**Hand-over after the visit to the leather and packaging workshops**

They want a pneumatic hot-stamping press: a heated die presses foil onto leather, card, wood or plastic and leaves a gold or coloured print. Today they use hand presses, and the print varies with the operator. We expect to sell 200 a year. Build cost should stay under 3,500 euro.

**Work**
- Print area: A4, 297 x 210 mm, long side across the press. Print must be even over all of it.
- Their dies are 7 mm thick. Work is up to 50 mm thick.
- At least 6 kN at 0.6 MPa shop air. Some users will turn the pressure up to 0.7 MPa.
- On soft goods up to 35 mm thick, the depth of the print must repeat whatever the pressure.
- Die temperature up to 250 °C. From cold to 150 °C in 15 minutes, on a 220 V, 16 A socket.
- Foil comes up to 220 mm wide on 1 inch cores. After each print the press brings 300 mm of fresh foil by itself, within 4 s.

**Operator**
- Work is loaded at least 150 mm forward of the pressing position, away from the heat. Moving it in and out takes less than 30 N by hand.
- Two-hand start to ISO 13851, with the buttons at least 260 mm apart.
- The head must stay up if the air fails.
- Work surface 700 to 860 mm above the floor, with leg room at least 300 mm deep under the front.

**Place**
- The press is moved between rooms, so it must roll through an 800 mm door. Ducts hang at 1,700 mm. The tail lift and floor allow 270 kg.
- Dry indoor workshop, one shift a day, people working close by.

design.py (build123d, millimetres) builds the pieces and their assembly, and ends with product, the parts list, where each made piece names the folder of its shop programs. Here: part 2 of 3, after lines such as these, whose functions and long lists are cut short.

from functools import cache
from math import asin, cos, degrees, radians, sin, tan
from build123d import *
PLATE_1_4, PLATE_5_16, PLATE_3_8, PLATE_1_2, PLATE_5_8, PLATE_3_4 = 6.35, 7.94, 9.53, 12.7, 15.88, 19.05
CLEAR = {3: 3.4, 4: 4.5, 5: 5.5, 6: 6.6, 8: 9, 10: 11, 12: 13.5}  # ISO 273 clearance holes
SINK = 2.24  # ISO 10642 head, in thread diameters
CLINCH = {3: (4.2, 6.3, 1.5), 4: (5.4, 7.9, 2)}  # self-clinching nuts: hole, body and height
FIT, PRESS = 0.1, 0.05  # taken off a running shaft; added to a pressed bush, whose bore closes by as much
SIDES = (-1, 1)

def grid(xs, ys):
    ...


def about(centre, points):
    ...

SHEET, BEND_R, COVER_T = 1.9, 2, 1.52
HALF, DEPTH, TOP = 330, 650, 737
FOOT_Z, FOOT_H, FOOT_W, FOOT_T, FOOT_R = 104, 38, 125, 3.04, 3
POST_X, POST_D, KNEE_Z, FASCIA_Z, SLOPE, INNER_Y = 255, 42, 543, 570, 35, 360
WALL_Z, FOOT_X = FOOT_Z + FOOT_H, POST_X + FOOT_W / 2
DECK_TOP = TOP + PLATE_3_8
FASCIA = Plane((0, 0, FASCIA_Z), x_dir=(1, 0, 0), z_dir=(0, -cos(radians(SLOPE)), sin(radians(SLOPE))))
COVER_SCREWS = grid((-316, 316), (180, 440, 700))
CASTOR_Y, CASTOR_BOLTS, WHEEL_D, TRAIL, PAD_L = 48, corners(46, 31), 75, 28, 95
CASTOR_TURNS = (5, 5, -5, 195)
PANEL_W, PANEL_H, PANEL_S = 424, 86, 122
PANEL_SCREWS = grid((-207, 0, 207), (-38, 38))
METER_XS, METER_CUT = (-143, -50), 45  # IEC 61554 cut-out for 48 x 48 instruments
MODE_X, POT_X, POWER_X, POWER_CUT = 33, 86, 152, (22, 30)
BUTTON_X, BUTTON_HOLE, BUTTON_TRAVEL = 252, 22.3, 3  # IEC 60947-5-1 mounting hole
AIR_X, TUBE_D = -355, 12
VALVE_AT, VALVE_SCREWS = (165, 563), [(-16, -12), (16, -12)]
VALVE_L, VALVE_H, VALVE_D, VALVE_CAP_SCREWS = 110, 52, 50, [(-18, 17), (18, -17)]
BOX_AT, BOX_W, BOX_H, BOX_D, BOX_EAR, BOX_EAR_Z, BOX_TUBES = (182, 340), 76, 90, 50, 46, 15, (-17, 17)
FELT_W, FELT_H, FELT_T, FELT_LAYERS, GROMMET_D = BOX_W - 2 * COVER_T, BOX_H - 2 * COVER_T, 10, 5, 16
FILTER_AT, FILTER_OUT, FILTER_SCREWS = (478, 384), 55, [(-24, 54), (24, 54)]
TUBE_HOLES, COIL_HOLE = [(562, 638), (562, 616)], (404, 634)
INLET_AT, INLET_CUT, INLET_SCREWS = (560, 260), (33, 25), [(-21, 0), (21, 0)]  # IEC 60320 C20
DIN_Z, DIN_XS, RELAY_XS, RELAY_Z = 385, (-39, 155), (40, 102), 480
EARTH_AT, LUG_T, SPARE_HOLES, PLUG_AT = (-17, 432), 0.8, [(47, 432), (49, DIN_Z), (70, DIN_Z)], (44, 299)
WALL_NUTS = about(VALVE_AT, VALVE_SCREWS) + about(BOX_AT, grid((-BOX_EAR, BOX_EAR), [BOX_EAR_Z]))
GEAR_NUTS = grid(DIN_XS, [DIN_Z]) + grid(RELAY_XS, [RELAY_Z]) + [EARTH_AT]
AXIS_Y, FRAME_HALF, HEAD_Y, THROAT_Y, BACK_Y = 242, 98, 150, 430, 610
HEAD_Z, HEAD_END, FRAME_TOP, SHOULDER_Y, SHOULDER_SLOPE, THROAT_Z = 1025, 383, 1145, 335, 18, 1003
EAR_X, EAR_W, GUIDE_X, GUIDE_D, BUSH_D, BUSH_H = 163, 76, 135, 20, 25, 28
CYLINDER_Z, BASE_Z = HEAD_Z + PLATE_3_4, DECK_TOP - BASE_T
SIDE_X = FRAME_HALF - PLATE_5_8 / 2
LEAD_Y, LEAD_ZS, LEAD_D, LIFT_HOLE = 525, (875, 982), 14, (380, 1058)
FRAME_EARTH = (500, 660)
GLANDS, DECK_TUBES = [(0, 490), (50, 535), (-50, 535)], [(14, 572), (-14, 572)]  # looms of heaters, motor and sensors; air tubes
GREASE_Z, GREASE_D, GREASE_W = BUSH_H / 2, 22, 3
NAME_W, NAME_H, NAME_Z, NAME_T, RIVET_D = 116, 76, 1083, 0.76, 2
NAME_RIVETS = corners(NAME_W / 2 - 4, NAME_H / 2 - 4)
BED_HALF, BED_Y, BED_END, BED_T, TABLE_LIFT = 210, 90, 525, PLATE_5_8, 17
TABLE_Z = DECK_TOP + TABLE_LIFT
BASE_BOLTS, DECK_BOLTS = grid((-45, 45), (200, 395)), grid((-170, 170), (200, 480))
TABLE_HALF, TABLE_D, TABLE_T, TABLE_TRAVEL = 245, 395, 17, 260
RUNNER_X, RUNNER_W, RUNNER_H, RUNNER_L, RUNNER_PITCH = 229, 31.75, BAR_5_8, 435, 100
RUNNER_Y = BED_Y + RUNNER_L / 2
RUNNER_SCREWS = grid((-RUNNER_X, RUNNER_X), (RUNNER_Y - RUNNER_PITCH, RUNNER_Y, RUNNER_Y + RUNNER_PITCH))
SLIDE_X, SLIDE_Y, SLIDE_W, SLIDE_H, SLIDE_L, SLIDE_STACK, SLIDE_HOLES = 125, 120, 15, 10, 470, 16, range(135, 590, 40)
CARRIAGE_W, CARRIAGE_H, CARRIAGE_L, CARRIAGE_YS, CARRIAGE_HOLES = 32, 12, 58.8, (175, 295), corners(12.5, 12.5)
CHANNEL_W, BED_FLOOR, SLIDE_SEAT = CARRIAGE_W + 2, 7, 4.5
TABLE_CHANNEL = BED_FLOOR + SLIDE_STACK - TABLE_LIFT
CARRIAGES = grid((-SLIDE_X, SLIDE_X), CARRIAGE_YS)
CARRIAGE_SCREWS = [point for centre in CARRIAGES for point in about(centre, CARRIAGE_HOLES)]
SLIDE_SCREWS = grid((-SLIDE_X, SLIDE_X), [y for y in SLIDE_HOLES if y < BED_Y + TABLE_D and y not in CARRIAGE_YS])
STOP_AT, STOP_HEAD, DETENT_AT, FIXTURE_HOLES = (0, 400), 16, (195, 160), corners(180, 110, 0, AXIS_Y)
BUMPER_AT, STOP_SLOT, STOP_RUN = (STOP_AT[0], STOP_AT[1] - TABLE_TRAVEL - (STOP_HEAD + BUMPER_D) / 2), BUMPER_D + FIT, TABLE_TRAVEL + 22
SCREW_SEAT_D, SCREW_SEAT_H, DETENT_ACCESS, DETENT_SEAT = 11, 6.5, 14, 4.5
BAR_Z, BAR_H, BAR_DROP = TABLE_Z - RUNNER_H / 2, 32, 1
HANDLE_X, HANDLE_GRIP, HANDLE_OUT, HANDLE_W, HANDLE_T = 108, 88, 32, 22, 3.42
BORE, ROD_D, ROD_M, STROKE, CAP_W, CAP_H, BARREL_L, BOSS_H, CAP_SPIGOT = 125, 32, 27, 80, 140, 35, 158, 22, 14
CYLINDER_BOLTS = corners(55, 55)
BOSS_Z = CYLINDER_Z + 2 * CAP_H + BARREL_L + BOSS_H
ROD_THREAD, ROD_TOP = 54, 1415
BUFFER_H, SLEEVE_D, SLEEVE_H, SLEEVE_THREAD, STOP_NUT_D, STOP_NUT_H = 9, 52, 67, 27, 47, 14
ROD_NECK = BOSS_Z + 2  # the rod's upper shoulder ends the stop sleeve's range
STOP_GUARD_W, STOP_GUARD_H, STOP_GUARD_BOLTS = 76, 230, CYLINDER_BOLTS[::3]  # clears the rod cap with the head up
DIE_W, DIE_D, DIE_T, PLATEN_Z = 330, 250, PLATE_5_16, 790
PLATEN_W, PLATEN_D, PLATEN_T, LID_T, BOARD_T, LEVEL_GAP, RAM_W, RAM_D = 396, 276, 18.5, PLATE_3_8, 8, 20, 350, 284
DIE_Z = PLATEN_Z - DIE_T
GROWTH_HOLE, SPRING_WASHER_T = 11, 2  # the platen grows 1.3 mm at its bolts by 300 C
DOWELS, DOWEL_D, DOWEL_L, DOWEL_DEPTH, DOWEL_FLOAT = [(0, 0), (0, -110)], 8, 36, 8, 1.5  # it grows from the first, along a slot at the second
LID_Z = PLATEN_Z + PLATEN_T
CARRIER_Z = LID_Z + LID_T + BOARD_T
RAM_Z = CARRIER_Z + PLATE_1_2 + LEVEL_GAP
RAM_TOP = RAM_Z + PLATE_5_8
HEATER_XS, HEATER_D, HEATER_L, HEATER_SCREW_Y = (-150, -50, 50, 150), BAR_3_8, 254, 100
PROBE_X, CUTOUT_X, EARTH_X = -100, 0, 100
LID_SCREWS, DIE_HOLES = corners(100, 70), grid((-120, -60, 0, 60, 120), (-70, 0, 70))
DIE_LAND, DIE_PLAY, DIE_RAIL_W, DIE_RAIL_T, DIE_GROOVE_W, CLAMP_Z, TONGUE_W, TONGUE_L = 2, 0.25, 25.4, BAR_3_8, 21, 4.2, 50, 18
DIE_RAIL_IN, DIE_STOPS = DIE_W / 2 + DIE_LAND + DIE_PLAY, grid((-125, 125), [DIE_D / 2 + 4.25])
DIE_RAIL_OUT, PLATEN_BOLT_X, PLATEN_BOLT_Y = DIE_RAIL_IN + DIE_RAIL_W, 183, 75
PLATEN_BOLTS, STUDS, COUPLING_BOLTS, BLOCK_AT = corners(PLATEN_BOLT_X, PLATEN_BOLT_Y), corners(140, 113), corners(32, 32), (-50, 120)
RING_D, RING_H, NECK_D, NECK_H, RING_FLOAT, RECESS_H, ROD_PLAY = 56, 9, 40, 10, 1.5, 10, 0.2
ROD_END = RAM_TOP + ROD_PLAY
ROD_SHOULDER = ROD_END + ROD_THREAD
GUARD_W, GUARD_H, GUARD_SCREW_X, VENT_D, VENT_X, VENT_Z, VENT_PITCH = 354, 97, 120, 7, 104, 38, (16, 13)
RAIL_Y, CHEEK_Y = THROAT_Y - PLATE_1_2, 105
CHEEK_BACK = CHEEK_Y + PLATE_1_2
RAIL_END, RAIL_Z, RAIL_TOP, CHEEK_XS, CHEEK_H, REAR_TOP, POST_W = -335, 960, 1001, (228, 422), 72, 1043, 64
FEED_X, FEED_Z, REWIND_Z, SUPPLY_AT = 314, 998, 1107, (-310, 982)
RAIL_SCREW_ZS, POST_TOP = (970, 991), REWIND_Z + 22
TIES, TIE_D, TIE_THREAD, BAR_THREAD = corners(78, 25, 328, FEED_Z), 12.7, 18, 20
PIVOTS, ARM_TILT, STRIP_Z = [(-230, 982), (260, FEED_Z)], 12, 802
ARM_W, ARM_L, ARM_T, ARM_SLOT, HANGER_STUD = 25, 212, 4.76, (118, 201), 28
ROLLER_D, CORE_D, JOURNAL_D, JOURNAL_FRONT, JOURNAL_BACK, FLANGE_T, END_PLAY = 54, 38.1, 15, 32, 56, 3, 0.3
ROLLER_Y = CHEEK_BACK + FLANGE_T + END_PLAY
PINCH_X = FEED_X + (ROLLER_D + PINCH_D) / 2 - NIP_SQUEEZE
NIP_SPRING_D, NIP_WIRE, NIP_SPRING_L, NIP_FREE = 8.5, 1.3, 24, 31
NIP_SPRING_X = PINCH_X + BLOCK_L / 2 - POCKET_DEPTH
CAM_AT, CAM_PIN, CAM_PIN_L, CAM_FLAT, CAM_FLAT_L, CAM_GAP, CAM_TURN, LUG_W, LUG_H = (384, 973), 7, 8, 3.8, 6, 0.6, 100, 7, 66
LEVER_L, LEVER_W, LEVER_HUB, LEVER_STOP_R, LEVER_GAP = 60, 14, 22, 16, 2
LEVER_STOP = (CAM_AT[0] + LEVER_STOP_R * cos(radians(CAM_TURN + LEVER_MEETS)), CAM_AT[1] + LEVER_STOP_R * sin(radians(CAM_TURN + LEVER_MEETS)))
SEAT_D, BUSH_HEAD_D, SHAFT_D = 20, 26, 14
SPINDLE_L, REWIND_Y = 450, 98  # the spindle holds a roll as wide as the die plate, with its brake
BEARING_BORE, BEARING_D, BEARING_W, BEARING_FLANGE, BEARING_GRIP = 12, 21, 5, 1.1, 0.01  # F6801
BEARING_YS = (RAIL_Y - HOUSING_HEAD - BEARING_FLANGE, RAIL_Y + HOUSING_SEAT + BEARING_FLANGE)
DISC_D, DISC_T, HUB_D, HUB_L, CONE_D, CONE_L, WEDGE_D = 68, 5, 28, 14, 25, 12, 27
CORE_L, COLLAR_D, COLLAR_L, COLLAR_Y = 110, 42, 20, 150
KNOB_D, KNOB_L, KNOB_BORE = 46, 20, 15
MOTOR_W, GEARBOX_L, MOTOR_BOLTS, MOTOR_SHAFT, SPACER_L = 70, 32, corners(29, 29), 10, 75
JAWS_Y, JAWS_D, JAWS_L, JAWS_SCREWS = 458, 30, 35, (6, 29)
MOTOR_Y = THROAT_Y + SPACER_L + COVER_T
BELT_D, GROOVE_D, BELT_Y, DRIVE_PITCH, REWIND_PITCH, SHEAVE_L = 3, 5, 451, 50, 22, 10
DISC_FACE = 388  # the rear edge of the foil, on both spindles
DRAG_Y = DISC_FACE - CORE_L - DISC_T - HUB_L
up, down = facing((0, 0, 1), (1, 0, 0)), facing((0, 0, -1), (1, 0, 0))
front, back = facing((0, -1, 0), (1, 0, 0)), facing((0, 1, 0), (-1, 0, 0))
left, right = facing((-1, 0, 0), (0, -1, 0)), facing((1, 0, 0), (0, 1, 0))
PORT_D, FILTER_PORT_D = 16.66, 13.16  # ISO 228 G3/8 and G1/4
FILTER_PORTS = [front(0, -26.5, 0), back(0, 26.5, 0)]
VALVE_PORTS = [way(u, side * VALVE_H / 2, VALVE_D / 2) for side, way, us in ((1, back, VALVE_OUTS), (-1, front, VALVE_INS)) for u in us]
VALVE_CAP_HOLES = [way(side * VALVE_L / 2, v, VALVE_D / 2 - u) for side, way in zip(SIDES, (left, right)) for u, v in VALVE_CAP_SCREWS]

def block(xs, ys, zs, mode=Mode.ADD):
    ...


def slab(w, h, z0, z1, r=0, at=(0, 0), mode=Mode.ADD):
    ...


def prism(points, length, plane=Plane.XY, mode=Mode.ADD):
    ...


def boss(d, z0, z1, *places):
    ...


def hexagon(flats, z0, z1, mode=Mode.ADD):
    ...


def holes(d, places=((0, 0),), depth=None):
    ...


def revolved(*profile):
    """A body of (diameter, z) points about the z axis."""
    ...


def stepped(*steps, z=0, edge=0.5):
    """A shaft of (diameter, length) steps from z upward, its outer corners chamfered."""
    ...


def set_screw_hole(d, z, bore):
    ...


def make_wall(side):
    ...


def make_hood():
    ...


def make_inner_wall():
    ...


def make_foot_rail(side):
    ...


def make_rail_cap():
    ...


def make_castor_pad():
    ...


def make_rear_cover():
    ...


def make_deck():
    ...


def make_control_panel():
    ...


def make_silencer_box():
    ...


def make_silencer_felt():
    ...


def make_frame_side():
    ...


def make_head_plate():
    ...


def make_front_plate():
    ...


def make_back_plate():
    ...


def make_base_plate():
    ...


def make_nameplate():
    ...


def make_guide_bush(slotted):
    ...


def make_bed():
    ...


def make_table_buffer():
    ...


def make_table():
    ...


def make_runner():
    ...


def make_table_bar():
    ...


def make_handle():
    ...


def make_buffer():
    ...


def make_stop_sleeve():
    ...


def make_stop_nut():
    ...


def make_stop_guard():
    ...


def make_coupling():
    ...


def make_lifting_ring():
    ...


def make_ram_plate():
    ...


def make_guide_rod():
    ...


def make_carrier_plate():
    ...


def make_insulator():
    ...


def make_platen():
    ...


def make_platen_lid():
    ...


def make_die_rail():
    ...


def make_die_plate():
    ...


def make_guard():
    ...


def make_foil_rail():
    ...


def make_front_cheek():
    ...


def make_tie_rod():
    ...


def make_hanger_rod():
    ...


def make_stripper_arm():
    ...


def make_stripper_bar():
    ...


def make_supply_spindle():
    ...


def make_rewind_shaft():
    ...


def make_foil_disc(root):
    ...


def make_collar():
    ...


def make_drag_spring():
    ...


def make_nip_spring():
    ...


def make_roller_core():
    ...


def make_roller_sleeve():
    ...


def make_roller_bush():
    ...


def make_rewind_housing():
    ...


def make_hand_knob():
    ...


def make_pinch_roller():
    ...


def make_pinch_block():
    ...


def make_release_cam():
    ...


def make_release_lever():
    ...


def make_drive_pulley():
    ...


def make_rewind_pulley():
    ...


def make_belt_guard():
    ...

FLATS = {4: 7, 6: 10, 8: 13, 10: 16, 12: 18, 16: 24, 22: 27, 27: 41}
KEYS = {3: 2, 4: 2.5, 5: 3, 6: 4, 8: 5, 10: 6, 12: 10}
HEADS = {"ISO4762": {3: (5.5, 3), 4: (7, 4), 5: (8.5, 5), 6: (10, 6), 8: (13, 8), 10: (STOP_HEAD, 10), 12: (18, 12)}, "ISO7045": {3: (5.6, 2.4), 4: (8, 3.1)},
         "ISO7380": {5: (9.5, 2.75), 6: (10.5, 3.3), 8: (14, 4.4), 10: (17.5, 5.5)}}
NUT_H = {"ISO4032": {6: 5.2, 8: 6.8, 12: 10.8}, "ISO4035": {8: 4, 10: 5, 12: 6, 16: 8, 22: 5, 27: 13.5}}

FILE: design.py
WASHERS = {4: (4.3, 9, 0.8), 8: (8.4, 16, 1.6), 10: (10.5, 20, 2)}


@cache
def make_screw(standard, m, length):
    with BuildPart() as screw:
        boss(m, -length, 0)
        if standard == "ISO4017":
            hexagon(FLATS[m], 0, 0.65 * m)
        elif standard in HEADS:
            d, h = HEADS[standard][m]
            revolved((d, 0), *([(d, 0.9 * h), (0.9 * d, h)] if standard == "ISO4762" else [(d, 0.2 * h), (0.85 * d, 0.6 * h), (0.5 * d, h)]))
            hexagon(KEYS[m], h / 2, h, Mode.SUBTRACT)
        elif standard != "ROD":
            if standard == "ISO10642":
                revolved((m, (1 - SINK) * m / 2), (SINK * m, 0))
            hexagon(m / 2, -m / 3, 0, Mode.SUBTRACT)
    return screw.part


@cache
def make_nut(standard, m):
    with BuildPart() as nut:
        hexagon(FLATS[m], 0, NUT_H[standard][m])
        holes(m)
    return nut.part


@cache
def make_clinch_nut(m):
    shank, body, height = CLINCH[m]
    with BuildPart() as nut:
        boss(body, 0, height)
        boss(shank, -0.9, 0)
        holes(m)
    return nut.part


@cache
def make_washer(m):
    with BuildPart() as washer:
        boss(WASHERS[m][1], 0, WASHERS[m][2])
        holes(WASHERS[m][0])
    return washer.part


def make_round(*steps, z=0, bore=0, edge=0.3):
    """A small bought part of (diameter, length) steps."""
    with BuildPart() as part:
        stepped(*steps, z=z, edge=edge)
        if bore:
            holes(bore)
    return part.part


# Bought units
def make_castor_plate():
    with BuildPart() as plate:
        slab(115, 85, -4, 0, 8)
        revolved((14, -20), (14, -11), (72, -11), (80, -4))
        holes(CLEAR[8], CASTOR_BOLTS)
    return plate.part


def make_castor_fork(brake):
    axle = WHEEL_D / 2 - FOOT_Z
    with BuildPart() as fork:
        boss(80, -20, -11.2)
        for x in (-21, 18):
            prism([(-24, -19), (24, -19), (TRAIL + 13, axle + 10), (TRAIL + 10, axle - 10), (TRAIL - 10, axle - 10), (-16, -42)], 3, Plane.YZ.offset(x))
        holes(14.2)
        boss(10, -21, 21, right(0, TRAIL, axle))
        boss(17, 21, 27, right(0, TRAIL, axle), left(0, TRAIL, axle))
        if brake:
            block((-16, 16), (24, 75), (-23, -19))
    return fork.part


def make_castor_wheel():
    with BuildPart() as wheel:
        revolved((22, -17.5), (22, -13), (54, -13), (56, -16), (68, -16), (WHEEL_D, -8), (WHEEL_D, 8), (68, 16), (56, 16), (54, 13), (22, 13), (22, 17.5))
        holes(10.1)
    return wheel.part


def make_cylinder_cap(top):
    with BuildPart() as cap:  # z = 0 is its outer face
        slab(CAP_W, CAP_W, -CAP_H, 0, 4)
        boss(BORE - 0.2, -CAP_H - CAP_SPIGOT, 0)
        boss(64 if top else 60, 0, BOSS_H if top else 15)
        way, side = (back, 1) if top else (front, -1)
        boss(22, 0, 26, way(0, side * CAP_W / 2, -CAP_H / 2))  # G1/2 throttle fitting, the lower one with the check valve
        holes(9, [way(0, side * CAP_W / 2, -CAP_H / 2)], 30)
        holes(9, [(0, side * (CAP_W / 2 - 25), -CAP_H - CAP_SPIGOT)], CAP_H / 2 + CAP_SPIGOT)
        holes(ROD_D + 0.1)
        holes(12, CYLINDER_BOLTS, 25)
    return cap.part


def make_cylinder_barrel():
    with BuildPart() as barrel:
        with BuildSketch() as section:
            Circle(BORE / 2 + 5)
            with Locations(*CYLINDER_BOLTS):
                Circle(12)
            fillet(section.vertices().filter_by(lambda v: abs(Vector(v).length - BORE / 2 - 5) < 0.01 and abs(v.Y) > 1), 6)
            Circle(BORE / 2, mode=Mode.SUBTRACT)
        extrude(amount=BARREL_L)
    return barrel.part


def make_piston_rod():
    piston = CYLINDER_Z + CAP_H + CAP_SPIGOT
    with BuildPart() as rod:
        stepped((ROD_M, ROD_TOP - ROD_END), z=ROD_END, edge=1.5)
        boss(ROD_D, ROD_SHOULDER, ROD_NECK)
        boss(BORE - 0.1, piston, piston + BARREL_L - 2 * CAP_SPIGOT - STROKE)
    return rod.part


def make_rod_cap():
    with BuildPart() as cap:
        stepped((30, 26), z=-24, edge=1)
        holes(ROD_M - 0.4, [(0, 0, -24)], 24)
    return cap.part


def make_box(w, h, z0, z1, hole=0):
    with BuildPart() as box:
        slab(w, h, z0, z1, 1)
        if hole:
            holes(hole)
    return box.part

def make_valve_body():
    with BuildPart() as body:
        slab(VALVE_L, VALVE_H, 0, VALVE_D, 2)
        holes(CLEAR[4], VALVE_SCREWS)
        holes(PORT_D, VALVE_PORTS, 10)
        holes(4, VALVE_CAP_HOLES, 9)
    return body.part


def make_valve_cap(coil):
    with BuildPart() as cap:  # z along the spool, from the body's end
        slab(VALVE_D - 1, VALVE_H, 0, 14, 3)
        holes(CLEAR[4], [(-u if coil else u, v) for u, v in VALVE_CAP_SCREWS])
        if coil:
            slab(26, 44, 14, 35, 2)
            slab(27, 32, 35, 69, 3)
            slab(26, 34, 37, 67, 2, (0, 33))
            boss(14, 67, 81, (0, 0), (0, 40))
    return cap.part


def make_filter_body():
    with BuildPart() as body:  # z along its axis, from the ports
        slab(53, 53, -26, 24, 8)
        revolved((9, -128), (9, -118), (16, -118), (16, -108), (34, -106), (48, -94), (48, -34), (52, -32), (52, -26))
        holes(8, [back(0, 0, 0)])
        holes(FILTER_PORT_D, FILTER_PORTS, 10)
        holes(36, [(0, 0, 24)], 10)
        holes(10, [left(-26.5, 0, 0)], 8)
        with PolarLocations(25, 4, 45), Locations((0, 0, -70)):
            Box(6, 12, 38, mode=Mode.SUBTRACT)
        block((-30, -22), (-8, 8), (-52, -30))  # the bowl's latch
    return body.part


def make_filter_knob():
    with BuildPart() as knob:  # bonnet, knob and wall bracket
        slab(56, 56, 24, 34, 8)
        revolved((36, 16), (36, 34), (58, 34), (58, 46), (46, 48), (46, 84), (40, 98))
        block((0, FILTER_OUT), (-34, 34), (34, 36))
        block((FILTER_OUT - 2, FILTER_OUT), (-34, 34), (34, 66))
        holes(CLEAR[6], [right(FILTER_OUT, y, z) for y, z in FILTER_SCREWS], 3)
    return knob.part


def make_gauge():
    with BuildPart() as gauge:
        stepped((10, 7), (14, 16), (42, 30), z=-7, edge=1)
        holes(36, [(0, 0, 46)], 2)
    return gauge.part


def make_meter():
    with BuildPart() as meter:  # in its 58 mm mounting frame, with spring catches behind the panel
        slab(58, 58, 0, 7, 2)
        slab(METER_CUT - 0.4, METER_CUT - 0.4, -70, 0)
        slab(METER_CUT + 1, 12, -COVER_T - 4, -COVER_T)
        slab(44, 24, 6, 7, 1, (0, 9), Mode.SUBTRACT)
        boss(8, 7, 8.5, *grid((-17, -6, 6, 17), [-16]))
    return meter.part

def make_power_switch():
    w, h = POWER_CUT
    with BuildPart() as switch:
        slab(w + 4, h + 3, 0, 2.5, 1)
        slab(w - 0.3, h - 0.3, -24, 0)
        slab(8, h + 1, -COVER_T - 3, -COVER_T)
        prism([(-12, 2.5), (12, 2.5), (12, 8), (0, 5), (-12, 4)], 18, Plane.YZ.offset(-9))
    return switch.part


def make_button_body():
    with BuildPart() as body:
        stepped((22, 40), (26, 3), z=-40)
        holes(19.2, [(0, 0, 3)], 3 + BUTTON_TRAVEL)
    return body.part


def make_inlet():
    with BuildPart() as inlet:
        slab(52, 32, 0, 3, 3)
        slab(INLET_CUT[0] - 0.5, INLET_CUT[1] - 0.5, -24, 0)
        slab(29, 21, -17, 3, 3, mode=Mode.SUBTRACT)
        holes(CLEAR[3], INLET_SCREWS)
    return inlet.part


def make_earth_lug():
    with BuildPart() as lug:
        boss(8, 0, LUG_T)
        block((-2, 2), (0, 14), (0, LUG_T))
        block((-2, 2), (8, 14), (0, 4))
        holes(4.3)
    return lug.part


def make_din_rail():
    span = DIN_XS[1] - DIN_XS[0]
    with BuildPart() as rail:  # EN 60715, 35 x 7.5
        slab(span + 64, 27, 0, 7.5)
        slab(span + 64, 35, 6.5, 7.5)
        slab(span + 64, 25, 1, 7.5, mode=Mode.SUBTRACT)
        holes(CLEAR[4], [(-span / 2, 0), (span / 2, 0)])
    return rail.part


def make_module(width):
    with BuildPart() as module:  # clips on the 35 mm rail; z = 0 is the rail's face
        slab(width, 80, -3, 50)
        slab(width, 45, 50, 66)
        slab(width, 35, -1, 0, mode=Mode.SUBTRACT)
        slab(width, 34, -3, -1, mode=Mode.SUBTRACT)
    return module.part


def make_solid_state_relay():
    span = RELAY_XS[1] - RELAY_XS[0]
    with BuildPart() as relay:
        slab(span + 12, 70, 0, 2)
        for x in (-22, -11, 0, 11, 22):  # fins of its heat sink
            slab(2, 70, 2, 40, at=(x, 0))
        slab(46, 58, 40, 66)
        holes(CLEAR[4], [(-span / 2, 0), (span / 2, 0)])
    return relay.part


def make_motor():
    with BuildPart() as motor:
        slab(MOTOR_W, MOTOR_W, 0, GEARBOX_L, 4)
        stepped((66, 80), z=GEARBOX_L, edge=3)
        holes(CLEAR[5], MOTOR_BOLTS)
        holes(MOTOR_SHAFT + 0.1, depth=20)
    return motor.part


def make_belt():
    span, big, small = REWIND_Z - FEED_Z, DRIVE_PITCH / 2, REWIND_PITCH / 2
    lean = asin((big - small) / span)
    low, high = (big * cos(lean), big * sin(lean)), (small * cos(lean), span + small * sin(lean))
    with BuildPart() as belt:
        with BuildLine() as loop:
            Line(low, high)
            ThreePointArc(high, (0, span + small), (-high[0], high[1]))
            Line((-high[0], high[1]), (-low[0], low[1]))
            ThreePointArc((-low[0], low[1]), (0, -big), low)
        with BuildSketch(loop.wire() ^ 0):
            Circle(BELT_D / 2)
        sweep(path=loop.wire())
    return belt.part


def make_detent_body():
    with BuildPart() as body:
        boss(10, -19, 0)
        holes(6.1, depth=8)
    return body.part


def make_detent_ball():
    with BuildPart() as ball:
        Sphere(3)
    return ball.part


def make_point_screw(m, length, point_d, point_l, tip_d=None):
    with BuildPart() as screw:  # z = 0 is the root of its dog or cone point
        revolved((tip_d or point_d, -point_l), (point_d, 0), *[(m, 0)] * (point_d < m), (m, length - point_l))
        hexagon(m / 2, length - point_l - m / 2, length, Mode.SUBTRACT)
    return screw.part


def make_ball_rail():
    with BuildPart() as rail:  # it hangs from z = 0
        block((-SLIDE_W / 2, SLIDE_W / 2), (SLIDE_Y, SLIDE_Y + SLIDE_L), (-SLIDE_H, 0))
        with Locations(*[down(0, y, -SLIDE_H) for y in SLIDE_HOLES]):
            CounterBoreHole(3.5 / 2, 3, SLIDE_SEAT)
    return rail.part


def make_carriage():
    with BuildPart() as carriage:
        slab(CARRIAGE_W, CARRIAGE_L, 0, CARRIAGE_H, 1)
        slab(SLIDE_W + FIT, CARRIAGE_L, SLIDE_STACK - SLIDE_H - FIT, CARRIAGE_H, mode=Mode.SUBTRACT)
        holes(3, CARRIAGE_HOLES, 4)
    return carriage.part


def make_stand_off():
    with BuildPart() as post:
        hexagon(8, 0, SPACER_L)
        boss(5, -8, 0)
        holes(5, [(0, 0, SPACER_L)], 15)
    return post.part


def make_jaw_coupling():
    with BuildPart() as jaws:
        stepped((JAWS_D, 12), (JAWS_D - 1, JAWS_L - 24), (JAWS_D, 12))
        for bore, end, z in zip((JOURNAL_D, MOTOR_SHAFT), (0, JAWS_L), JAWS_SCREWS):
            holes(bore, [(0, 0, end)], 14)
            set_screw_hole(JAWS_D, z, bore)
    return jaws.part


def make_gland():
    with BuildPart() as gland:
        revolved((16, -8), (16, 0), (15, 0), (15, 5.5), (21, 5.5), (21, 19), (15, 25))
        hexagon(19, 0, 3.5)
        holes(9)
    return gland.part


STANDARD = {  # the table stop and the screws on the cylinder, ram plate and foil feed go in with thread locker, but not those of the stop guard
    "Castor bolt": "ISO4017 M8x12", "Cover screw": "ISO7045 M4x6", "Panel screw": "ISO7045 M3x6", "Inlet screw": "ISO7045 M3x8",
    "Deck bolt": "ISO4017 M10x25", "Base bolt": "ISO4017 M12x30", "Cylinder screw": "ISO4762 M12x40", "Table stop": "ISO4762 M10x16",
    "Runner screw": "ISO4762 M6x20", "Bar screw": "ISO7380 M10x25", "Bar washer": "ISO7089 M10", "Handle screw": "ISO7380 M6x12",
    "Coupling bolt": "ISO4017 M8x30", "Guide bolt": "ISO4017 M10x30", "Levelling stud": "ROD M12x60", "Stud lock nut": "ISO4035 M12", "Levelling nut": "ISO4032 M12",
    "Platen bolt": "ISO4017 M8x60", "Lid screw": "ISO10642 M6x20", "Heater screw": "ISO4026 M5x6", "Die stop": "ISO4762 M5x8", "Platen earth screw": "ISO7045 M4x12",
    "Slide screw": "ISO4762 M3x10", "Carriage screw": "ISO10642 M3x10", "Lever stop": "ISO4762 M5x10", "Guard screw": "ISO7380 M5x10", "Stop guard screw": "ISO4017 M12x20",
    "Earth screw": "ISO7045 M4x8", "Block screw": "ISO4762 M4x25", "Rail screw": "ISO4762 M8x25", "Tie screw": "ISO10642 M6x25",
    "Arm screw": "ISO7380 M8x16", "Arm washer": "ISO7089 M8", "Arm nut": "ISO4032 M8", "Stripper screw": "ISO7380 M8x16", "Stripper washer": "ISO7089 M8",
    "Spindle screw": "ISO4762 M8x25", "Set screw": "ISO4026 M6x6", "Nip nut": "ISO4035 M8", "Motor screw": "ISO4762 M5x45",
    "Valve screw": "ISO4762 M4x55", "Valve cap screw": "ISO7045 M4x20", "Box screw": "ISO7045 M4x6", "Filter bolt": "ISO4017 M6x12", "Filter nut": "ISO4032 M6",
    "Cover nut": "CLINCH M4", "Wall nut": "CLINCH M4", "Switchgear nut": "CLINCH M4", "Panel nut": "CLINCH M3", "Inlet nut": "CLINCH M3",
    "Switchgear screw": "ISO7045 M4x6", "Cabinet earth screw": "ISO7045 M4x6", "Mode nut": "ISO4035 M16x1", "Knob nut": "ISO4035 M10x0.75"}


def std(name):
    standard, size = STANDARD[name].split()
    m, _, length = size[1:].partition("x")
    if standard in ("ISO7089", "CLINCH"):
        return make_washer(int(m)) if standard == "ISO7089" else make_clinch_nut(int(m))
    return make_nut(standard, int(m)) if standard in NUT_H else make_screw(standard, int(m), int(length))


if __name__ == "__main__":
    # Places
    FLIP = Rot(180, 0, 0)
    castor_spots = grid((-FOOT_X, FOOT_X), (CASTOR_Y, DEPTH - CASTOR_Y))
    castors = [up(x, y, FOOT_Z) for x, y in castor_spots]
    forks = [place * Rot(0, 0, turn) for place, turn in zip(castors, CASTOR_TURNS)]
    wheels = [place * right(0, TRAIL, WHEEL_D / 2 - FOOT_Z) for place in forks]
    fascia = Location(FASCIA) * Pos(0, PANEL_S)
    panel = fascia * Pos(0, 0, COVER_T)
    buttons = [fascia * Pos(side * BUTTON_X, 0) for side in SIDES]
    meters, mode, pot, power = [panel * Pos(x, 0) for x in METER_XS], panel * Pos(MODE_X, 0), panel * Pos(POT_X, 0), panel * Pos(POWER_X, 0)
    valve, silencer, inlet = left(-HALF, *VALVE_AT), left(-HALF, *BOX_AT), right(HALF, *INLET_AT)
    regulator = up(-HALF - FILTER_OUT, *FILTER_AT)
    fittings = [valve * place for place in VALVE_PORTS]
    valve_ends = [valve * Pos(side * VALVE_L / 2, 0, VALVE_D / 2) * Rot(0, side * 90, 0) for side in SIDES]
    gear_y = INNER_Y + SHEET
    fuse, breaker, two_hand, foil_timer, terminals = [back(x, gear_y + 7.5, DIN_Z) for x in (-57, -15, 28, 71, 122)]
    relay = back(sum(RELAY_XS) / 2, gear_y, RELAY_Z)
    reeds = [back(0, AXIS_Y + BORE / 2 + 5, CYLINDER_Z + CAP_H + z) for z in (BARREL_L - 40, BARREL_L - 40 - STROKE)]  # they slide to suit the stroke

    def head(x, y, z):
        return up(x, AXIS_Y + y, z)

    platen_back = AXIS_Y + PLATEN_D / 2
    heaters = [back(x, platen_back, LID_Z) for x in HEATER_XS]
    probe, cutout, head_earth = [back(x, platen_back, PLATEN_Z + PLATEN_T / 2) for x in (PROBE_X, CUTOUT_X, EARTH_X)]
    earths = [head_earth, right(PLATE_5_8 - FRAME_HALF, *FRAME_EARTH), back(EARTH_AT[0], gear_y, EARTH_AT[1])]
    on_lug = Pos(0, 0, LUG_T + WASHERS[4][2])
    heater_terminal = head(*BLOCK_AT, RAM_TOP)
    sleeve_z = BOSS_Z + BUFFER_H
    bushes = [head(side * GUIDE_X, 0, CYLINDER_Z) for side in SIDES]
    die_clamp = right(DIE_W / 2 - DIE_PLAY + CLAMP_Z + 2.3, AXIS_Y, DIE_Z + CLAMP_Z)  # its cone wedges the plate up against the platen

    bar_xs = [x + side * (z - STRIP_Z) * tan(radians(ARM_TILT)) for side, (x, z) in zip(SIDES, PIVOTS)]
    arm_ways = [(-side * sin(radians(ARM_TILT)), 0, cos(radians(ARM_TILT))) for side in SIDES]
    arms = [front(x, y, STRIP_Z) * Rot(0, 0, side * ARM_TILT) for side, x in zip(SIDES, bar_xs) for y in (CHEEK_Y, THROAT_Y + ARM_T)]

    def arm_faces(x, z):
        return [front(x, CHEEK_Y - ARM_T, z), back(x, THROAT_Y + ARM_T, z)]

    bar_ends = [place for x in bar_xs for place in arm_faces(x, STRIP_Z)]
    clamps = [place for pivot in PIVOTS for place in arm_faces(*pivot)]
    on_washer = Pos(0, 0, WASHERS[8][2])
    cheek_mids = (CHEEK_Y + PLATE_1_2 / 2, RAIL_Y + PLATE_1_2 / 2)
    supply_x, supply_z = SUPPLY_AT
    discs = [front(supply_x, DISC_FACE + DISC_T + HUB_L, supply_z), back(supply_x, DRAG_Y, supply_z),
             front(FEED_X, DISC_FACE + DISC_T + HUB_L, REWIND_Z), back(FEED_X, REWIND_Y + 4, REWIND_Z)]
    bearings = [way(FEED_X, y, REWIND_Z) for way, y in zip((back, front), BEARING_YS)]
    cam_x, cam_z = CAM_AT
    lever = front(cam_x, THROAT_Y + LEVER_GAP + PLATE_3_8, cam_z)
    jaws = back(FEED_X, JAWS_Y, FEED_Z) * Rot(0, 0, 90)
    collar = front(supply_x, COLLAR_Y, supply_z)
    knob = front(FEED_X, ROLLER_Y - JOURNAL_FRONT + KNOB_BORE - 1, FEED_Z)
    drive_pulley = back(FEED_X, BELT_Y - HUB_L - SHEAVE_L / 2, FEED_Z) * Rot(0, 0, 90)
    rewind_pulley = back(FEED_X, BELT_Y - SHEAVE_L / 2, REWIND_Z)
    motor = back(FEED_X, MOTOR_Y, FEED_Z)
    hubs = [(discs[0], HUB_L / 2, SHAFT_D - FIT), (collar, COLLAR_L / 2, SHAFT_D - FIT),
            (knob, 8, JOURNAL_D - FIT), (drive_pulley, HUB_L / 2, JOURNAL_D - FIT), (jaws, JAWS_SCREWS[1], MOTOR_SHAFT),
            (discs[2], HUB_L / 2, SHAFT_D - FIT), (discs[3], HUB_L / 2, SHAFT_D - FIT), (rewind_pulley, SHEAVE_L + 6, BEARING_BORE - FIT),
            (jaws, JAWS_SCREWS[0], JOURNAL_D - FIT), (lever, PLATE_3_8 / 2, CAM_PIN - 2 * FIT)]
    detent_z = TABLE_Z - (3 ** 2 - (DETENT_SEAT / 2) ** 2) ** 0.5

    def at(piece, places):
        return [place * piece for place in places]

    assembly = Compound(children=[
        up(-FOOT_X, DEPTH / 2, FOOT_Z) * make_foot_rail(-1),  # Left foot rail-1
        up(FOOT_X, DEPTH / 2, FOOT_Z) * make_foot_rail(1),  # Right foot rail-1
        *at(make_rail_cap(), [way(x, y, FOOT_Z) for way, y in ((front, 0), (back, DEPTH)) for x in (-FOOT_X, FOOT_X)]),  # Rail cap
        *at(make_castor_pad(), [place * Rot(0, 0, 180 * (i % 2)) for i, place in enumerate(castors)]),  # Castor pad
        Location() * make_inner_wall(),  # Inner wall-1
        Location() * make_wall(-1),  # Left wall-1
        Location() * make_wall(1),  # Right wall-1
        Location() * make_hood(),  # Hood-1
        *at(std("Cover nut"), [front(x, DEPTH - SHEET, z) for x, z in COVER_SCREWS]),  # Cover nut
        *at(std("Wall nut"), [right(SHEET - HALF, y, z) for y, z in WALL_NUTS]),  # Wall nut
        *at(std("Inlet nut"), [inlet * down(u, v, -SHEET) for u, v in INLET_SCREWS]),  # Inlet nut
        *at(std("Panel nut"), [fascia * down(x, y, -SHEET) for x, y in PANEL_SCREWS]),  # Panel nut
        *at(std("Switchgear nut"), [front(x, INNER_Y, z) for x, z in GEAR_NUTS]),  # Switchgear nut
        up(0, 0, TOP) * make_deck(),  # Deck-1
        *at(make_gland(), [up(x, y, DECK_TOP) for x, y in GLANDS]),  # Gland
        *at(make_round((20, 1), (GROMMET_D + 1, PLATE_3_8), (20, 1), z=-1, bore=TUBE_D), [up(x, y, TOP) for x, y in DECK_TUBES]),  # Deck grommet
        back(0, DEPTH, 0) * make_rear_cover(),  # Rear cover-1
        *at(std("Cover screw"), [back(x, DEPTH + COVER_T, z) for x, z in COVER_SCREWS]),  # Cover screw
        *at(make_castor_plate(), castors),  # Castor plate
        *at(make_castor_fork(False), forks[::2]),  # Castor fork
        *at(make_castor_fork(True), forks[1::2]),  # Braked castor fork
        *at(make_castor_wheel(), wheels),  # Castor wheel
        *at(std("Castor bolt"), [place * down(x, y, -4) for place in castors for x, y in CASTOR_BOLTS]),  # Castor bolt

        *at(make_frame_side(), [right(side * SIDE_X - PLATE_5_8 / 2, 0, 0) for side in SIDES]),  # Frame side
        head(0, 0, HEAD_Z) * make_head_plate(),  # Head plate-1
        front(0, HEAD_Y + PLATE_3_8, CYLINDER_Z) * make_front_plate(),  # Front plate-1
        Location() * make_back_plate(),  # Back plate-1
        up(0, 0, BASE_Z) * make_base_plate(),  # Base plate-1
        front(0, HEAD_Y, NAME_Z) * make_nameplate(),  # Nameplate-1
        *at(make_round((RIVET_D + 0.02, 6), (3.5, 1.2), z=-6), [front(x, HEAD_Y - NAME_T, NAME_Z + z) for x, z in NAME_RIVETS]),  # Nameplate rivet
        bushes[0] * make_guide_bush(False),  # Guide bush-1
        bushes[1] * make_guide_bush(True),  # Slotted bush-1
        *at(make_round((6, 4.5), (8, 3), (4.5, 3), (6.5, 4), z=-4.5), [place * back(0, 16, GREASE_Z) for place in bushes]),  # Grease nipple
        up(0, 0, DECK_TOP) * make_bed(),  # Bed-1
        up(*BUMPER_AT, DECK_TOP) * make_table_buffer(),  # Table buffer-1
        *at(std("Base bolt"), [down(x, y, BASE_Z) for x, y in BASE_BOLTS]),  # Base bolt
        *at(std("Deck bolt"), [down(x, y, TOP - SHEET) for x, y in DECK_BOLTS]),  # Deck bolt
        *at(make_carriage(), [up(x, y, DECK_TOP + BED_FLOOR) for x, y in CARRIAGES]),  # Carriage
        *at(std("Carriage screw"), [down(x, y, DECK_TOP) for x, y in CARRIAGE_SCREWS]),  # Carriage screw

        up(*DETENT_AT, TABLE_Z - 0.5) * make_detent_body(),  # Detent body-1
        up(*DETENT_AT, detent_z) * make_detent_ball(),  # Detent ball-1

        up(0, 0, TABLE_Z) * make_table(),  # Table-1
        *at(make_ball_rail(), [up(side * SLIDE_X, 0, TABLE_Z + TABLE_CHANNEL) for side in SIDES]),  # Ball rail
        *at(std("Slide screw"), [down(x, y, TABLE_Z + TABLE_CHANNEL - SLIDE_H + SLIDE_SEAT) for x, y in SLIDE_SCREWS]),  # Slide screw
        *at(make_runner(), [up(side * RUNNER_X, RUNNER_Y, TABLE_Z) for side in SIDES]),  # Runner
        *at(std("Runner screw"), [up(x, y, TABLE_Z + TABLE_T - SCREW_SEAT_H) for x, y in RUNNER_SCREWS]),  # Runner screw
        down(*STOP_AT, TABLE_Z) * std("Table stop"),  # Table stop-1
        front(0, BED_Y, BAR_Z) * make_table_bar(),  # Table bar-1
        *at(std("Bar washer"), [front(side * RUNNER_X, BED_Y - PLATE_3_8, BAR_Z) for side in SIDES]),  # Bar washer
        *at(std("Bar screw"), [front(side * RUNNER_X, BED_Y - PLATE_3_8 - WASHERS[10][2], BAR_Z) for side in SIDES]),  # Bar screw
        front(0, BED_Y - PLATE_3_8, BAR_Z) * make_handle(),  # Handle-1
        *at(std("Handle screw"), [front(side * HANDLE_X, BED_Y - PLATE_3_8 - HANDLE_T, BAR_Z) for side in SIDES]),  # Handle screw

        head(0, 0, CYLINDER_Z) * FLIP * make_cylinder_cap(False),  # Cylinder bottom cap-1
        head(0, 0, CYLINDER_Z + CAP_H) * make_cylinder_barrel(),  # Cylinder barrel-1
        head(0, 0, BOSS_Z - BOSS_H) * make_cylinder_cap(True),  # Cylinder top cap-1
        head(0, 0, 0) * make_piston_rod(),  # Piston rod-1
        reeds[0] * make_box(12, 30, 0, 8),  # Head-up switch-1
        reeds[1] * make_box(12, 30, 0, 8),  # Head-down switch-1
        *at(std("Cylinder screw"), [head(x, y, HEAD_Z) * FLIP for x, y in CYLINDER_BOLTS]),  # Cylinder screw
        head(0, 0, BOSS_Z) * make_buffer(),  # Buffer-1
        head(0, 0, sleeve_z) * make_stop_sleeve(),  # Stop sleeve-1
        head(0, 0, sleeve_z + SLEEVE_H) * make_stop_nut(),  # Stop nut-1
        head(0, 0, ROD_TOP) * make_rod_cap(),  # Rod cap-1
        head(0, 0, BOSS_Z - BOSS_H) * make_stop_guard(),  # Stop guard-1
        *at(std("Stop guard screw"), [head(x, y, BOSS_Z - BOSS_H + COVER_T) for x, y in STOP_GUARD_BOLTS]),  # Stop guard screw
        head(0, 0, RAM_TOP + RECESS_H + NECK_H) * make_nut("ISO4035", ROD_M),  # Rod nut-1
        head(0, 0, RAM_TOP + RECESS_H) * make_lifting_ring(),  # Lifting ring-1
        head(0, 0, RAM_TOP) * make_coupling(),  # Coupling-1
        *at(std("Coupling bolt"), [head(x, y, RAM_Z) * FLIP for x, y in COUPLING_BOLTS]),  # Coupling bolt
        head(0, 0, RAM_Z) * make_ram_plate(),  # Ram plate-1
        *at(make_guide_rod(), [head(side * GUIDE_X, 0, RAM_TOP) for side in SIDES]),  # Guide rod
        *at(std("Guide bolt"), [head(side * GUIDE_X, 0, RAM_Z) * FLIP for side in SIDES]),  # Guide bolt
        *at(std("Levelling stud"), [head(x, y, CARRIER_Z + 60.5) for x, y in STUDS]),  # Levelling stud
        *at(std("Stud lock nut"), [head(x, y, CARRIER_Z + PLATE_1_2) for x, y in STUDS]),  # Stud lock nut
        *at(std("Levelling nut"), [head(x, y, z) for z in (RAM_Z - NUT_H["ISO4032"][12], RAM_TOP) for x, y in STUDS]),  # Levelling nut
        head(0, 0, CARRIER_Z) * make_carrier_plate(),  # Carrier plate-1
        *at(make_round((DOWEL_D, DOWEL_L), edge=0.8), [head(x, y, CARRIER_Z + PLATE_1_2 - DOWEL_L) for x, y in DOWELS]),  # Dowel
        head(0, 0, LID_Z + LID_T) * make_insulator(),  # Insulator-1
        head(0, 0, LID_Z) * make_platen_lid(),  # Platen lid-1
        *at(std("Lid screw"), [head(x, y, LID_Z + LID_T) for x, y in LID_SCREWS]),  # Lid screw
        head(0, 0, PLATEN_Z) * make_platen(),  # Platen-1
        *at(make_round((18, SPRING_WASHER_T), bore=8.4), [head(x, y, CARRIER_Z + PLATE_1_2 + z) for z in (0, SPRING_WASHER_T) for x, y in PLATEN_BOLTS]),  # Platen washer
        *at(std("Platen bolt"), [head(x, y, CARRIER_Z + PLATE_1_2 + 2 * SPRING_WASHER_T) for x, y in PLATEN_BOLTS]),  # Platen bolt
        *at(make_die_rail(), [head(side * PLATEN_BOLT_X, 0, DIE_Z) * Rot(0, 0, 90 - 90 * side) for side in SIDES]),  # Die rail
        head(-DIE_PLAY, 0, DIE_Z) * make_die_plate(),  # Die plate-1
        die_clamp * make_point_screw(5, 25, 5, 2.3, 0.4),  # Die clamp-1
        *at(std("Die stop"), [head(x, y, PLATEN_Z) * FLIP for x, y in DIE_STOPS]),  # Die stop
        *at(make_round((HEATER_D - FIT, HEATER_L), z=-HEATER_L - 8), heaters),  # Heater
        *at(std("Heater screw"), [head(x, HEATER_SCREW_Y, LID_Z - (HEATER_D - FIT) / 2 - 6) * FLIP for x in HEATER_XS]),  # Heater screw
        probe * make_round((6, 12), (11, 10), z=-12),  # Thermocouple-1
        cutout * make_round((4, 7), (17, 12), z=-7),  # Cut-out-1
        head_earth * make_earth_lug(),  # Platen earth lug-1
        head_earth * Pos(0, 0, LUG_T) * make_washer(4),  # Platen earth washer-1
        head_earth * on_lug * std("Platen earth screw"),  # Platen earth screw-1
        *at(make_earth_lug(), earths[1:]),  # Earth lug
        *at(make_washer(4), [place * Pos(0, 0, LUG_T) for place in earths[1:]]),  # Earth lock washer
        earths[1] * on_lug * std("Earth screw"),  # Earth screw-1
        earths[2] * on_lug * std("Cabinet earth screw"),  # Cabinet earth screw-1
        heater_terminal * make_box(36, 20, 0, 14, CLEAR[4]),  # Heater terminal-1
        heater_terminal * Pos(0, 0, 14) * std("Block screw"),  # Block screw-1
        front(0, AXIS_Y - RAM_D / 2, PLATEN_Z) * make_guard(),  # Guard-1
        *at(std("Guard screw"), [front(side * GUARD_SCREW_X, AXIS_Y - RAM_D / 2 - SHEET, RAM_Z + PLATE_5_8 / 2) for side in SIDES]),  # Guard screw

        front(0, THROAT_Y, 0) * make_foil_rail(),  # Foil rail-1
        *at(std("Rail screw"), [front(x, RAIL_Y, z) for x, z in grid((-SIDE_X, SIDE_X), RAIL_SCREW_ZS)]),  # Rail screw
        front(0, CHEEK_BACK, 0) * make_front_cheek(),  # Front cheek-1
        *at(make_tie_rod(), [front(x, RAIL_Y, z) for x, z in TIES]),  # Tie rod
        *at(std("Tie screw"), [way(x, y, z) for way, y in ((back, THROAT_Y), (front, CHEEK_Y)) for x, z in TIES]),  # Tie screw
        *at(make_roller_bush(), [front(FEED_X, RAIL_Y, FEED_Z), back(FEED_X, CHEEK_BACK, FEED_Z)]),  # Roller bush
        back(FEED_X, ROLLER_Y, FEED_Z) * make_roller_core(),  # Roller core-1
        back(FEED_X, ROLLER_Y, FEED_Z) * make_roller_sleeve(),  # Roller sleeve-1
        knob * make_hand_knob(),  # Hand knob-1
        back(PINCH_X, ROLLER_Y, FEED_Z) * make_pinch_roller(),  # Pinch roller-1
        *at(make_pinch_block(), [front(PINCH_X, RAIL_Y, FEED_Z), front(PINCH_X, CHEEK_BACK, FEED_Z) * FLIP]),  # Pinch block
        *at(make_nip_spring(), [right(NIP_SPRING_X, y, FEED_Z) for y in cheek_mids]),  # Nip spring
        *at(make_point_screw(8, 45, 5.5, 4), [right(NIP_SPRING_X + NIP_SPRING_L, y, FEED_Z) for y in cheek_mids]),  # Nip screw
        *at(std("Nip nut"), [right(CHEEK_XS[1], y, FEED_Z) for y in cheek_mids]),  # Nip nut
        back(cam_x, CHEEK_BACK + END_PLAY, cam_z) * make_release_cam(),  # Release cam-1
        lever * make_release_lever(),  # Release lever-1
        back(LEVER_STOP[0], THROAT_Y, LEVER_STOP[1]) * std("Lever stop"),  # Lever stop-1
        drive_pulley * make_drive_pulley(),  # Drive pulley-1
        jaws * make_jaw_coupling(),  # Jaw coupling-1
        *at(make_stand_off(), [back(FEED_X + u, THROAT_Y, FEED_Z + v) for u, v in MOTOR_BOLTS]),  # Motor spacer
        front(FEED_X, MOTOR_Y, FEED_Z) * make_belt_guard(),  # Belt guard-1
        motor * make_motor(),  # Motor-1
        motor * make_round((MOTOR_SHAFT, 46), z=-26),  # Motor shaft-1
        *at(std("Motor screw"), [motor * Pos(u, v, GEARBOX_L) for u, v in MOTOR_BOLTS]),  # Motor screw
        front(FEED_X, BELT_Y, FEED_Z) * make_belt(),  # Belt-1
        front(FEED_X, RAIL_Y, REWIND_Z) * make_rewind_housing(),  # Rewind housing-1
        *at(make_round((23, BEARING_FLANGE), (BEARING_D, BEARING_W - BEARING_FLANGE), bore=15.4), bearings),  # Bearing outer ring
        *at(make_round((14.9, BEARING_W), bore=BEARING_BORE), bearings),  # Bearing inner ring
        back(FEED_X, REWIND_Y, REWIND_Z) * make_rewind_shaft(),  # Rewind shaft-1
        rewind_pulley * make_rewind_pulley(),  # Rewind pulley-1
        front(supply_x, RAIL_Y, supply_z) * make_supply_spindle(),  # Supply spindle-1
        back(supply_x, THROAT_Y, supply_z) * std("Spindle screw"),  # Spindle screw-1
        *at(make_foil_disc(CONE_D), discs[:2]),  # Foil disc
        *at(make_foil_disc(WEDGE_D), discs[2:]),  # Rewind disc
        front(supply_x, DISC_FACE, supply_z) * make_round((29, CORE_L), bore=CONE_D + 0.4),  # Foil core-1
        front(supply_x, DRAG_Y, supply_z) * make_drag_spring(),  # Drag spring-1
        collar * make_collar(),  # Collar-1
        *at(std("Set screw"), [hub * back(0, d / 2 + 6, z) for hub, z, d in hubs]),  # Set screw
        front(PIVOTS[0][0], RAIL_Y, PIVOTS[0][1]) * make_hanger_rod(),  # Hanger rod-1
        *at(make_stripper_arm(), arms),  # Stripper arm

        *at(make_stripper_bar(), [back(x, CHEEK_Y, STRIP_Z) for x in bar_xs]),  # Stripper bar
        *at(std("Stripper washer"), bar_ends),  # Stripper washer
        *at(std("Stripper screw"), [place * on_washer for place in bar_ends]),  # Stripper screw
        *at(std("Arm washer"), clamps),  # Arm washer
        *at(std("Arm screw"), [clamps[i] * on_washer for i in (0, 2, 3)]),  # Arm screw
        clamps[1] * on_washer * std("Arm nut"),  # Arm nut-1

        valve * make_valve_body(),  # Valve body-1
        valve_ends[0] * make_valve_cap(True),  # Valve coil-1
        valve_ends[1] * make_valve_cap(False),  # Valve end cap-1
        *at(std("Valve cap screw"), [end * Pos(side * u, v, 14) for side, end in zip(SIDES, valve_ends) for u, v in VALVE_CAP_SCREWS]),  # Valve cap screw
        *at(make_round((PORT_D, 8), (21, 7), (18, 5), z=-8, bore=9), fittings),  # Valve fitting
        *at(std("Valve screw"), [valve * Pos(u, v, VALVE_D) for u, v in VALVE_SCREWS]),  # Valve screw
        regulator * make_filter_body(),  # Filter body-1
        regulator * make_filter_knob(),  # Filter knob-1
        regulator * FILTER_PORTS[0] * make_round((FILTER_PORT_D, 8), (21, 9), (18, 6), z=-8, bore=8),  # Outlet fitting-1
        regulator * FILTER_PORTS[1] * make_round((FILTER_PORT_D, 8), (17, 7), (12, 22), z=-8, bore=7),  # Air inlet-1
        regulator * left(-26.5, 0, 0) * make_gauge(),  # Gauge-1
        *at(std("Filter bolt"), [left(-HALF - 2, y, z) for y, z in about(FILTER_AT, FILTER_SCREWS)]),  # Filter bolt
        *at(std("Filter nut"), [right(SHEET - HALF, y, z) for y, z in about(FILTER_AT, FILTER_SCREWS)]),  # Filter nut
        silencer * make_silencer_box(),  # Silencer box-1

        *at(make_silencer_felt(), [silencer * Pos(0, 0, i * (BOX_D - COVER_T - FELT_T) / (FELT_LAYERS - 1)) for i in range(FELT_LAYERS)]),  # Silencer felt
        *at(make_round((19, 2), (GROMMET_D, COVER_T), (19, 1), z=-COVER_T - 2, bore=TUBE_D), [silencer * back(u, BOX_H / 2, -HALF - AIR_X) for u in BOX_TUBES]),  # Box grommet
        *at(std("Box screw"), [silencer * Pos(side * BOX_EAR, BOX_EAR_Z, COVER_T) for side in SIDES]),  # Box screw

        fascia * make_control_panel(),  # Control panel-1
        *at(std("Panel screw"), [panel * Pos(x, y) for x, y in PANEL_SCREWS]),  # Panel screw
        meters[0] * make_meter(),  # Temperature controller-1
        meters[1] * make_meter(),  # Dwell timer-1
        mode * make_round((16, 30), (19, 2), (13, 3), z=-30),  # Mode switch-1
        mode * down(0, 0, -COVER_T) * std("Mode nut"),  # Mode nut-1
        pot * make_round((10, 22), (19, 3), (16, 12), z=-22),  # Foil time knob-1
        pot * down(0, 0, -COVER_T) * std("Knob nut"),  # Knob nut-1
        power * make_power_switch(),  # Power switch-1
        *at(make_button_body(), buttons),  # Button body
        *at(make_round((19, 8)), buttons),  # Button cap
        *at(make_nut("ISO4035", 22), [place * down(0, 0, -SHEET) for place in buttons]),  # Button nut
        inlet * make_inlet(),  # Mains inlet-1
        *at(std("Inlet screw"), [inlet * Pos(u, v, 3) for u, v in INLET_SCREWS]),  # Inlet screw
        back(sum(DIN_XS) / 2, gear_y, DIN_Z) * make_din_rail(),  # DIN rail-1
        breaker * make_module(36),  # Breaker-1
        fuse * make_module(17.5),  # Control fuse-1
        two_hand * make_module(45),  # Two-hand relay-1
        foil_timer * make_module(36),  # Foil timer-1
        terminals * make_module(60),  # Terminal block-1
        relay * make_solid_state_relay(),  # Solid-state relay-1
        *at(std("Switchgear screw"), [back(x, gear_y + 1, DIN_Z) for x in DIN_XS] + [back(x, gear_y + 2, RELAY_Z) for x in RELAY_XS]),  # Switchgear screw
        front(PLUG_AT[0], INNER_Y, PLUG_AT[1]) * make_round((19, 2), (16, SHEET), (20, 2), z=-SHEET - 2),  # Blind grommet-1
        left(-HALF, *COIL_HOLE) * make_round((11, 2), (9, SHEET), (11, 1), z=-SHEET - 2, bore=6.5),  # Grommet-1
        *at(make_round((20, 2), (GROMMET_D, SHEET), (19, 1), z=-SHEET - 2, bore=TUBE_D + 0.5), [left(-HALF, y, z) for y, z in TUBE_HOLES]),  # Tube grommet
        *at(make_round((17, 1), (LEAD_D, PLATE_5_8), (17, 1), z=-PLATE_5_8 - 1, bore=10), [left(-FRAME_HALF, LEAD_Y, LEAD_ZS[0]), right(FRAME_HALF, LEAD_Y, LEAD_ZS[1])]),  # Lead grommet
    ])

    # Air tubes and wiring
    def port(place, x=0, y=0, z=0, body="frame", way=1):
        """The end of a tube or wire on a placed part, and the way that it leaves."""
        return body, (place * Pos(x, y, z)).position, place.z_axis.direction * way

    def on_body(point):
        return point if len(point) == 2 else ("frame", point)

    def run(d, finish, start, end, *via):
        stops = [start[:2], *map(on_body, via), end[:2]]
        points = [Vector(point) for _, point in stops]
        ways = [start[2], *[(b - a).normalized() for a, b in zip(points, points[2:])], -end[2]]
        return {"d": d, "finish": finish, "through": [[body, point, way] for (body, _), point, way in zip(stops, points, ways)]}

    def tube(*points):
        return run(TUBE_D, "#ff4a1c plastic", *points)

    def wire(*points, finish="black rubber"):
        return run(2.5, finish, *points)

    def row(place, count, pitch, y, z, body="frame", way=1):
        return [port(place, pitch * (i - (count - 1) / 2), y, z, body, way) for i in range(count)]

    def beside(route, i):
        """The route of the i-th core of a bundle."""
        return [(body, Vector(point) + (2 * i, 0, 2 * i)) for body, point in map(on_body, route)]

    def to_panel(x):
        return [(x / 2, 500, 480), (x / 2, 400, 585), (x, 200, 580)]

    def riser(x, y):
        """Straight up through the deck."""
        return [(x, y, z) for z in (TOP - 50, TOP - 10, TOP + 40, TOP + 80)]

    def to_head(i):
        x, y = GLANDS[0]
        return [(20 * i, 500, 500), *riser(x + 2.5 * i, y), (20 * i, 460, 910)]

    out_b, out_a, exhaust_b, supply, exhaust_a = [port(place, z=12) for place in fittings]
    live, neutral, earth = row(terminals, 8, 7, 32, 50), row(terminals, 8, 7, -32, 50), row(terminals, 8, 7, 0, 66)
    fuse_in, fuse_out = port(fuse, 0, 32, 50), port(fuse, 0, -32, 50)
    mains, breaker_in, breaker_out = row(inlet, 3, 9, 0, -24, way=-1), row(breaker, 2, 18, -32, 50), row(breaker, 2, 18, 32, 50)
    safety, safety_out = row(two_hand, 6, 7, 32, 50), row(two_hand, 4, 10, -32, 50)
    timing, timing_out = row(foil_timer, 4, 8, 32, 50), row(foil_timer, 3, 8, -32, 50)
    relay_load, relay_drive = row(relay, 2, 26, 22, 66), row(relay, 2, 26, -22, 66)
    control, dwell = row(meters[0], 6, 7, 0, -70, way=-1), [pin for y in (-12, 12) for pin in row(meters[1], 4, 10, y, -70, way=-1)]
    mode_pins, pot_pins, power_pins = row(mode, 2, 7, 0, -30, way=-1), row(pot, 2, 5, 0, -22, way=-1), row(power, 2, 10, 0, -24, way=-1)
    button_pins = [pin for place in buttons for pin in row(place, 2, 10, 0, -40, way=-1)]
    coil = row(valve_ends[0], 2, 2.5, 40, 81)
    motor_pins, (up_pins, down_pins) = row(motor, 2, 2.5, 0, 112), [row(reed, 2, 2.5, 0, 8) for reed in reeds]

    probe_pins, cutout_pins = row(probe, 2, 2.5, 0, 10, "ram"), row(cutout, 2, 8, 0, 12, "ram")
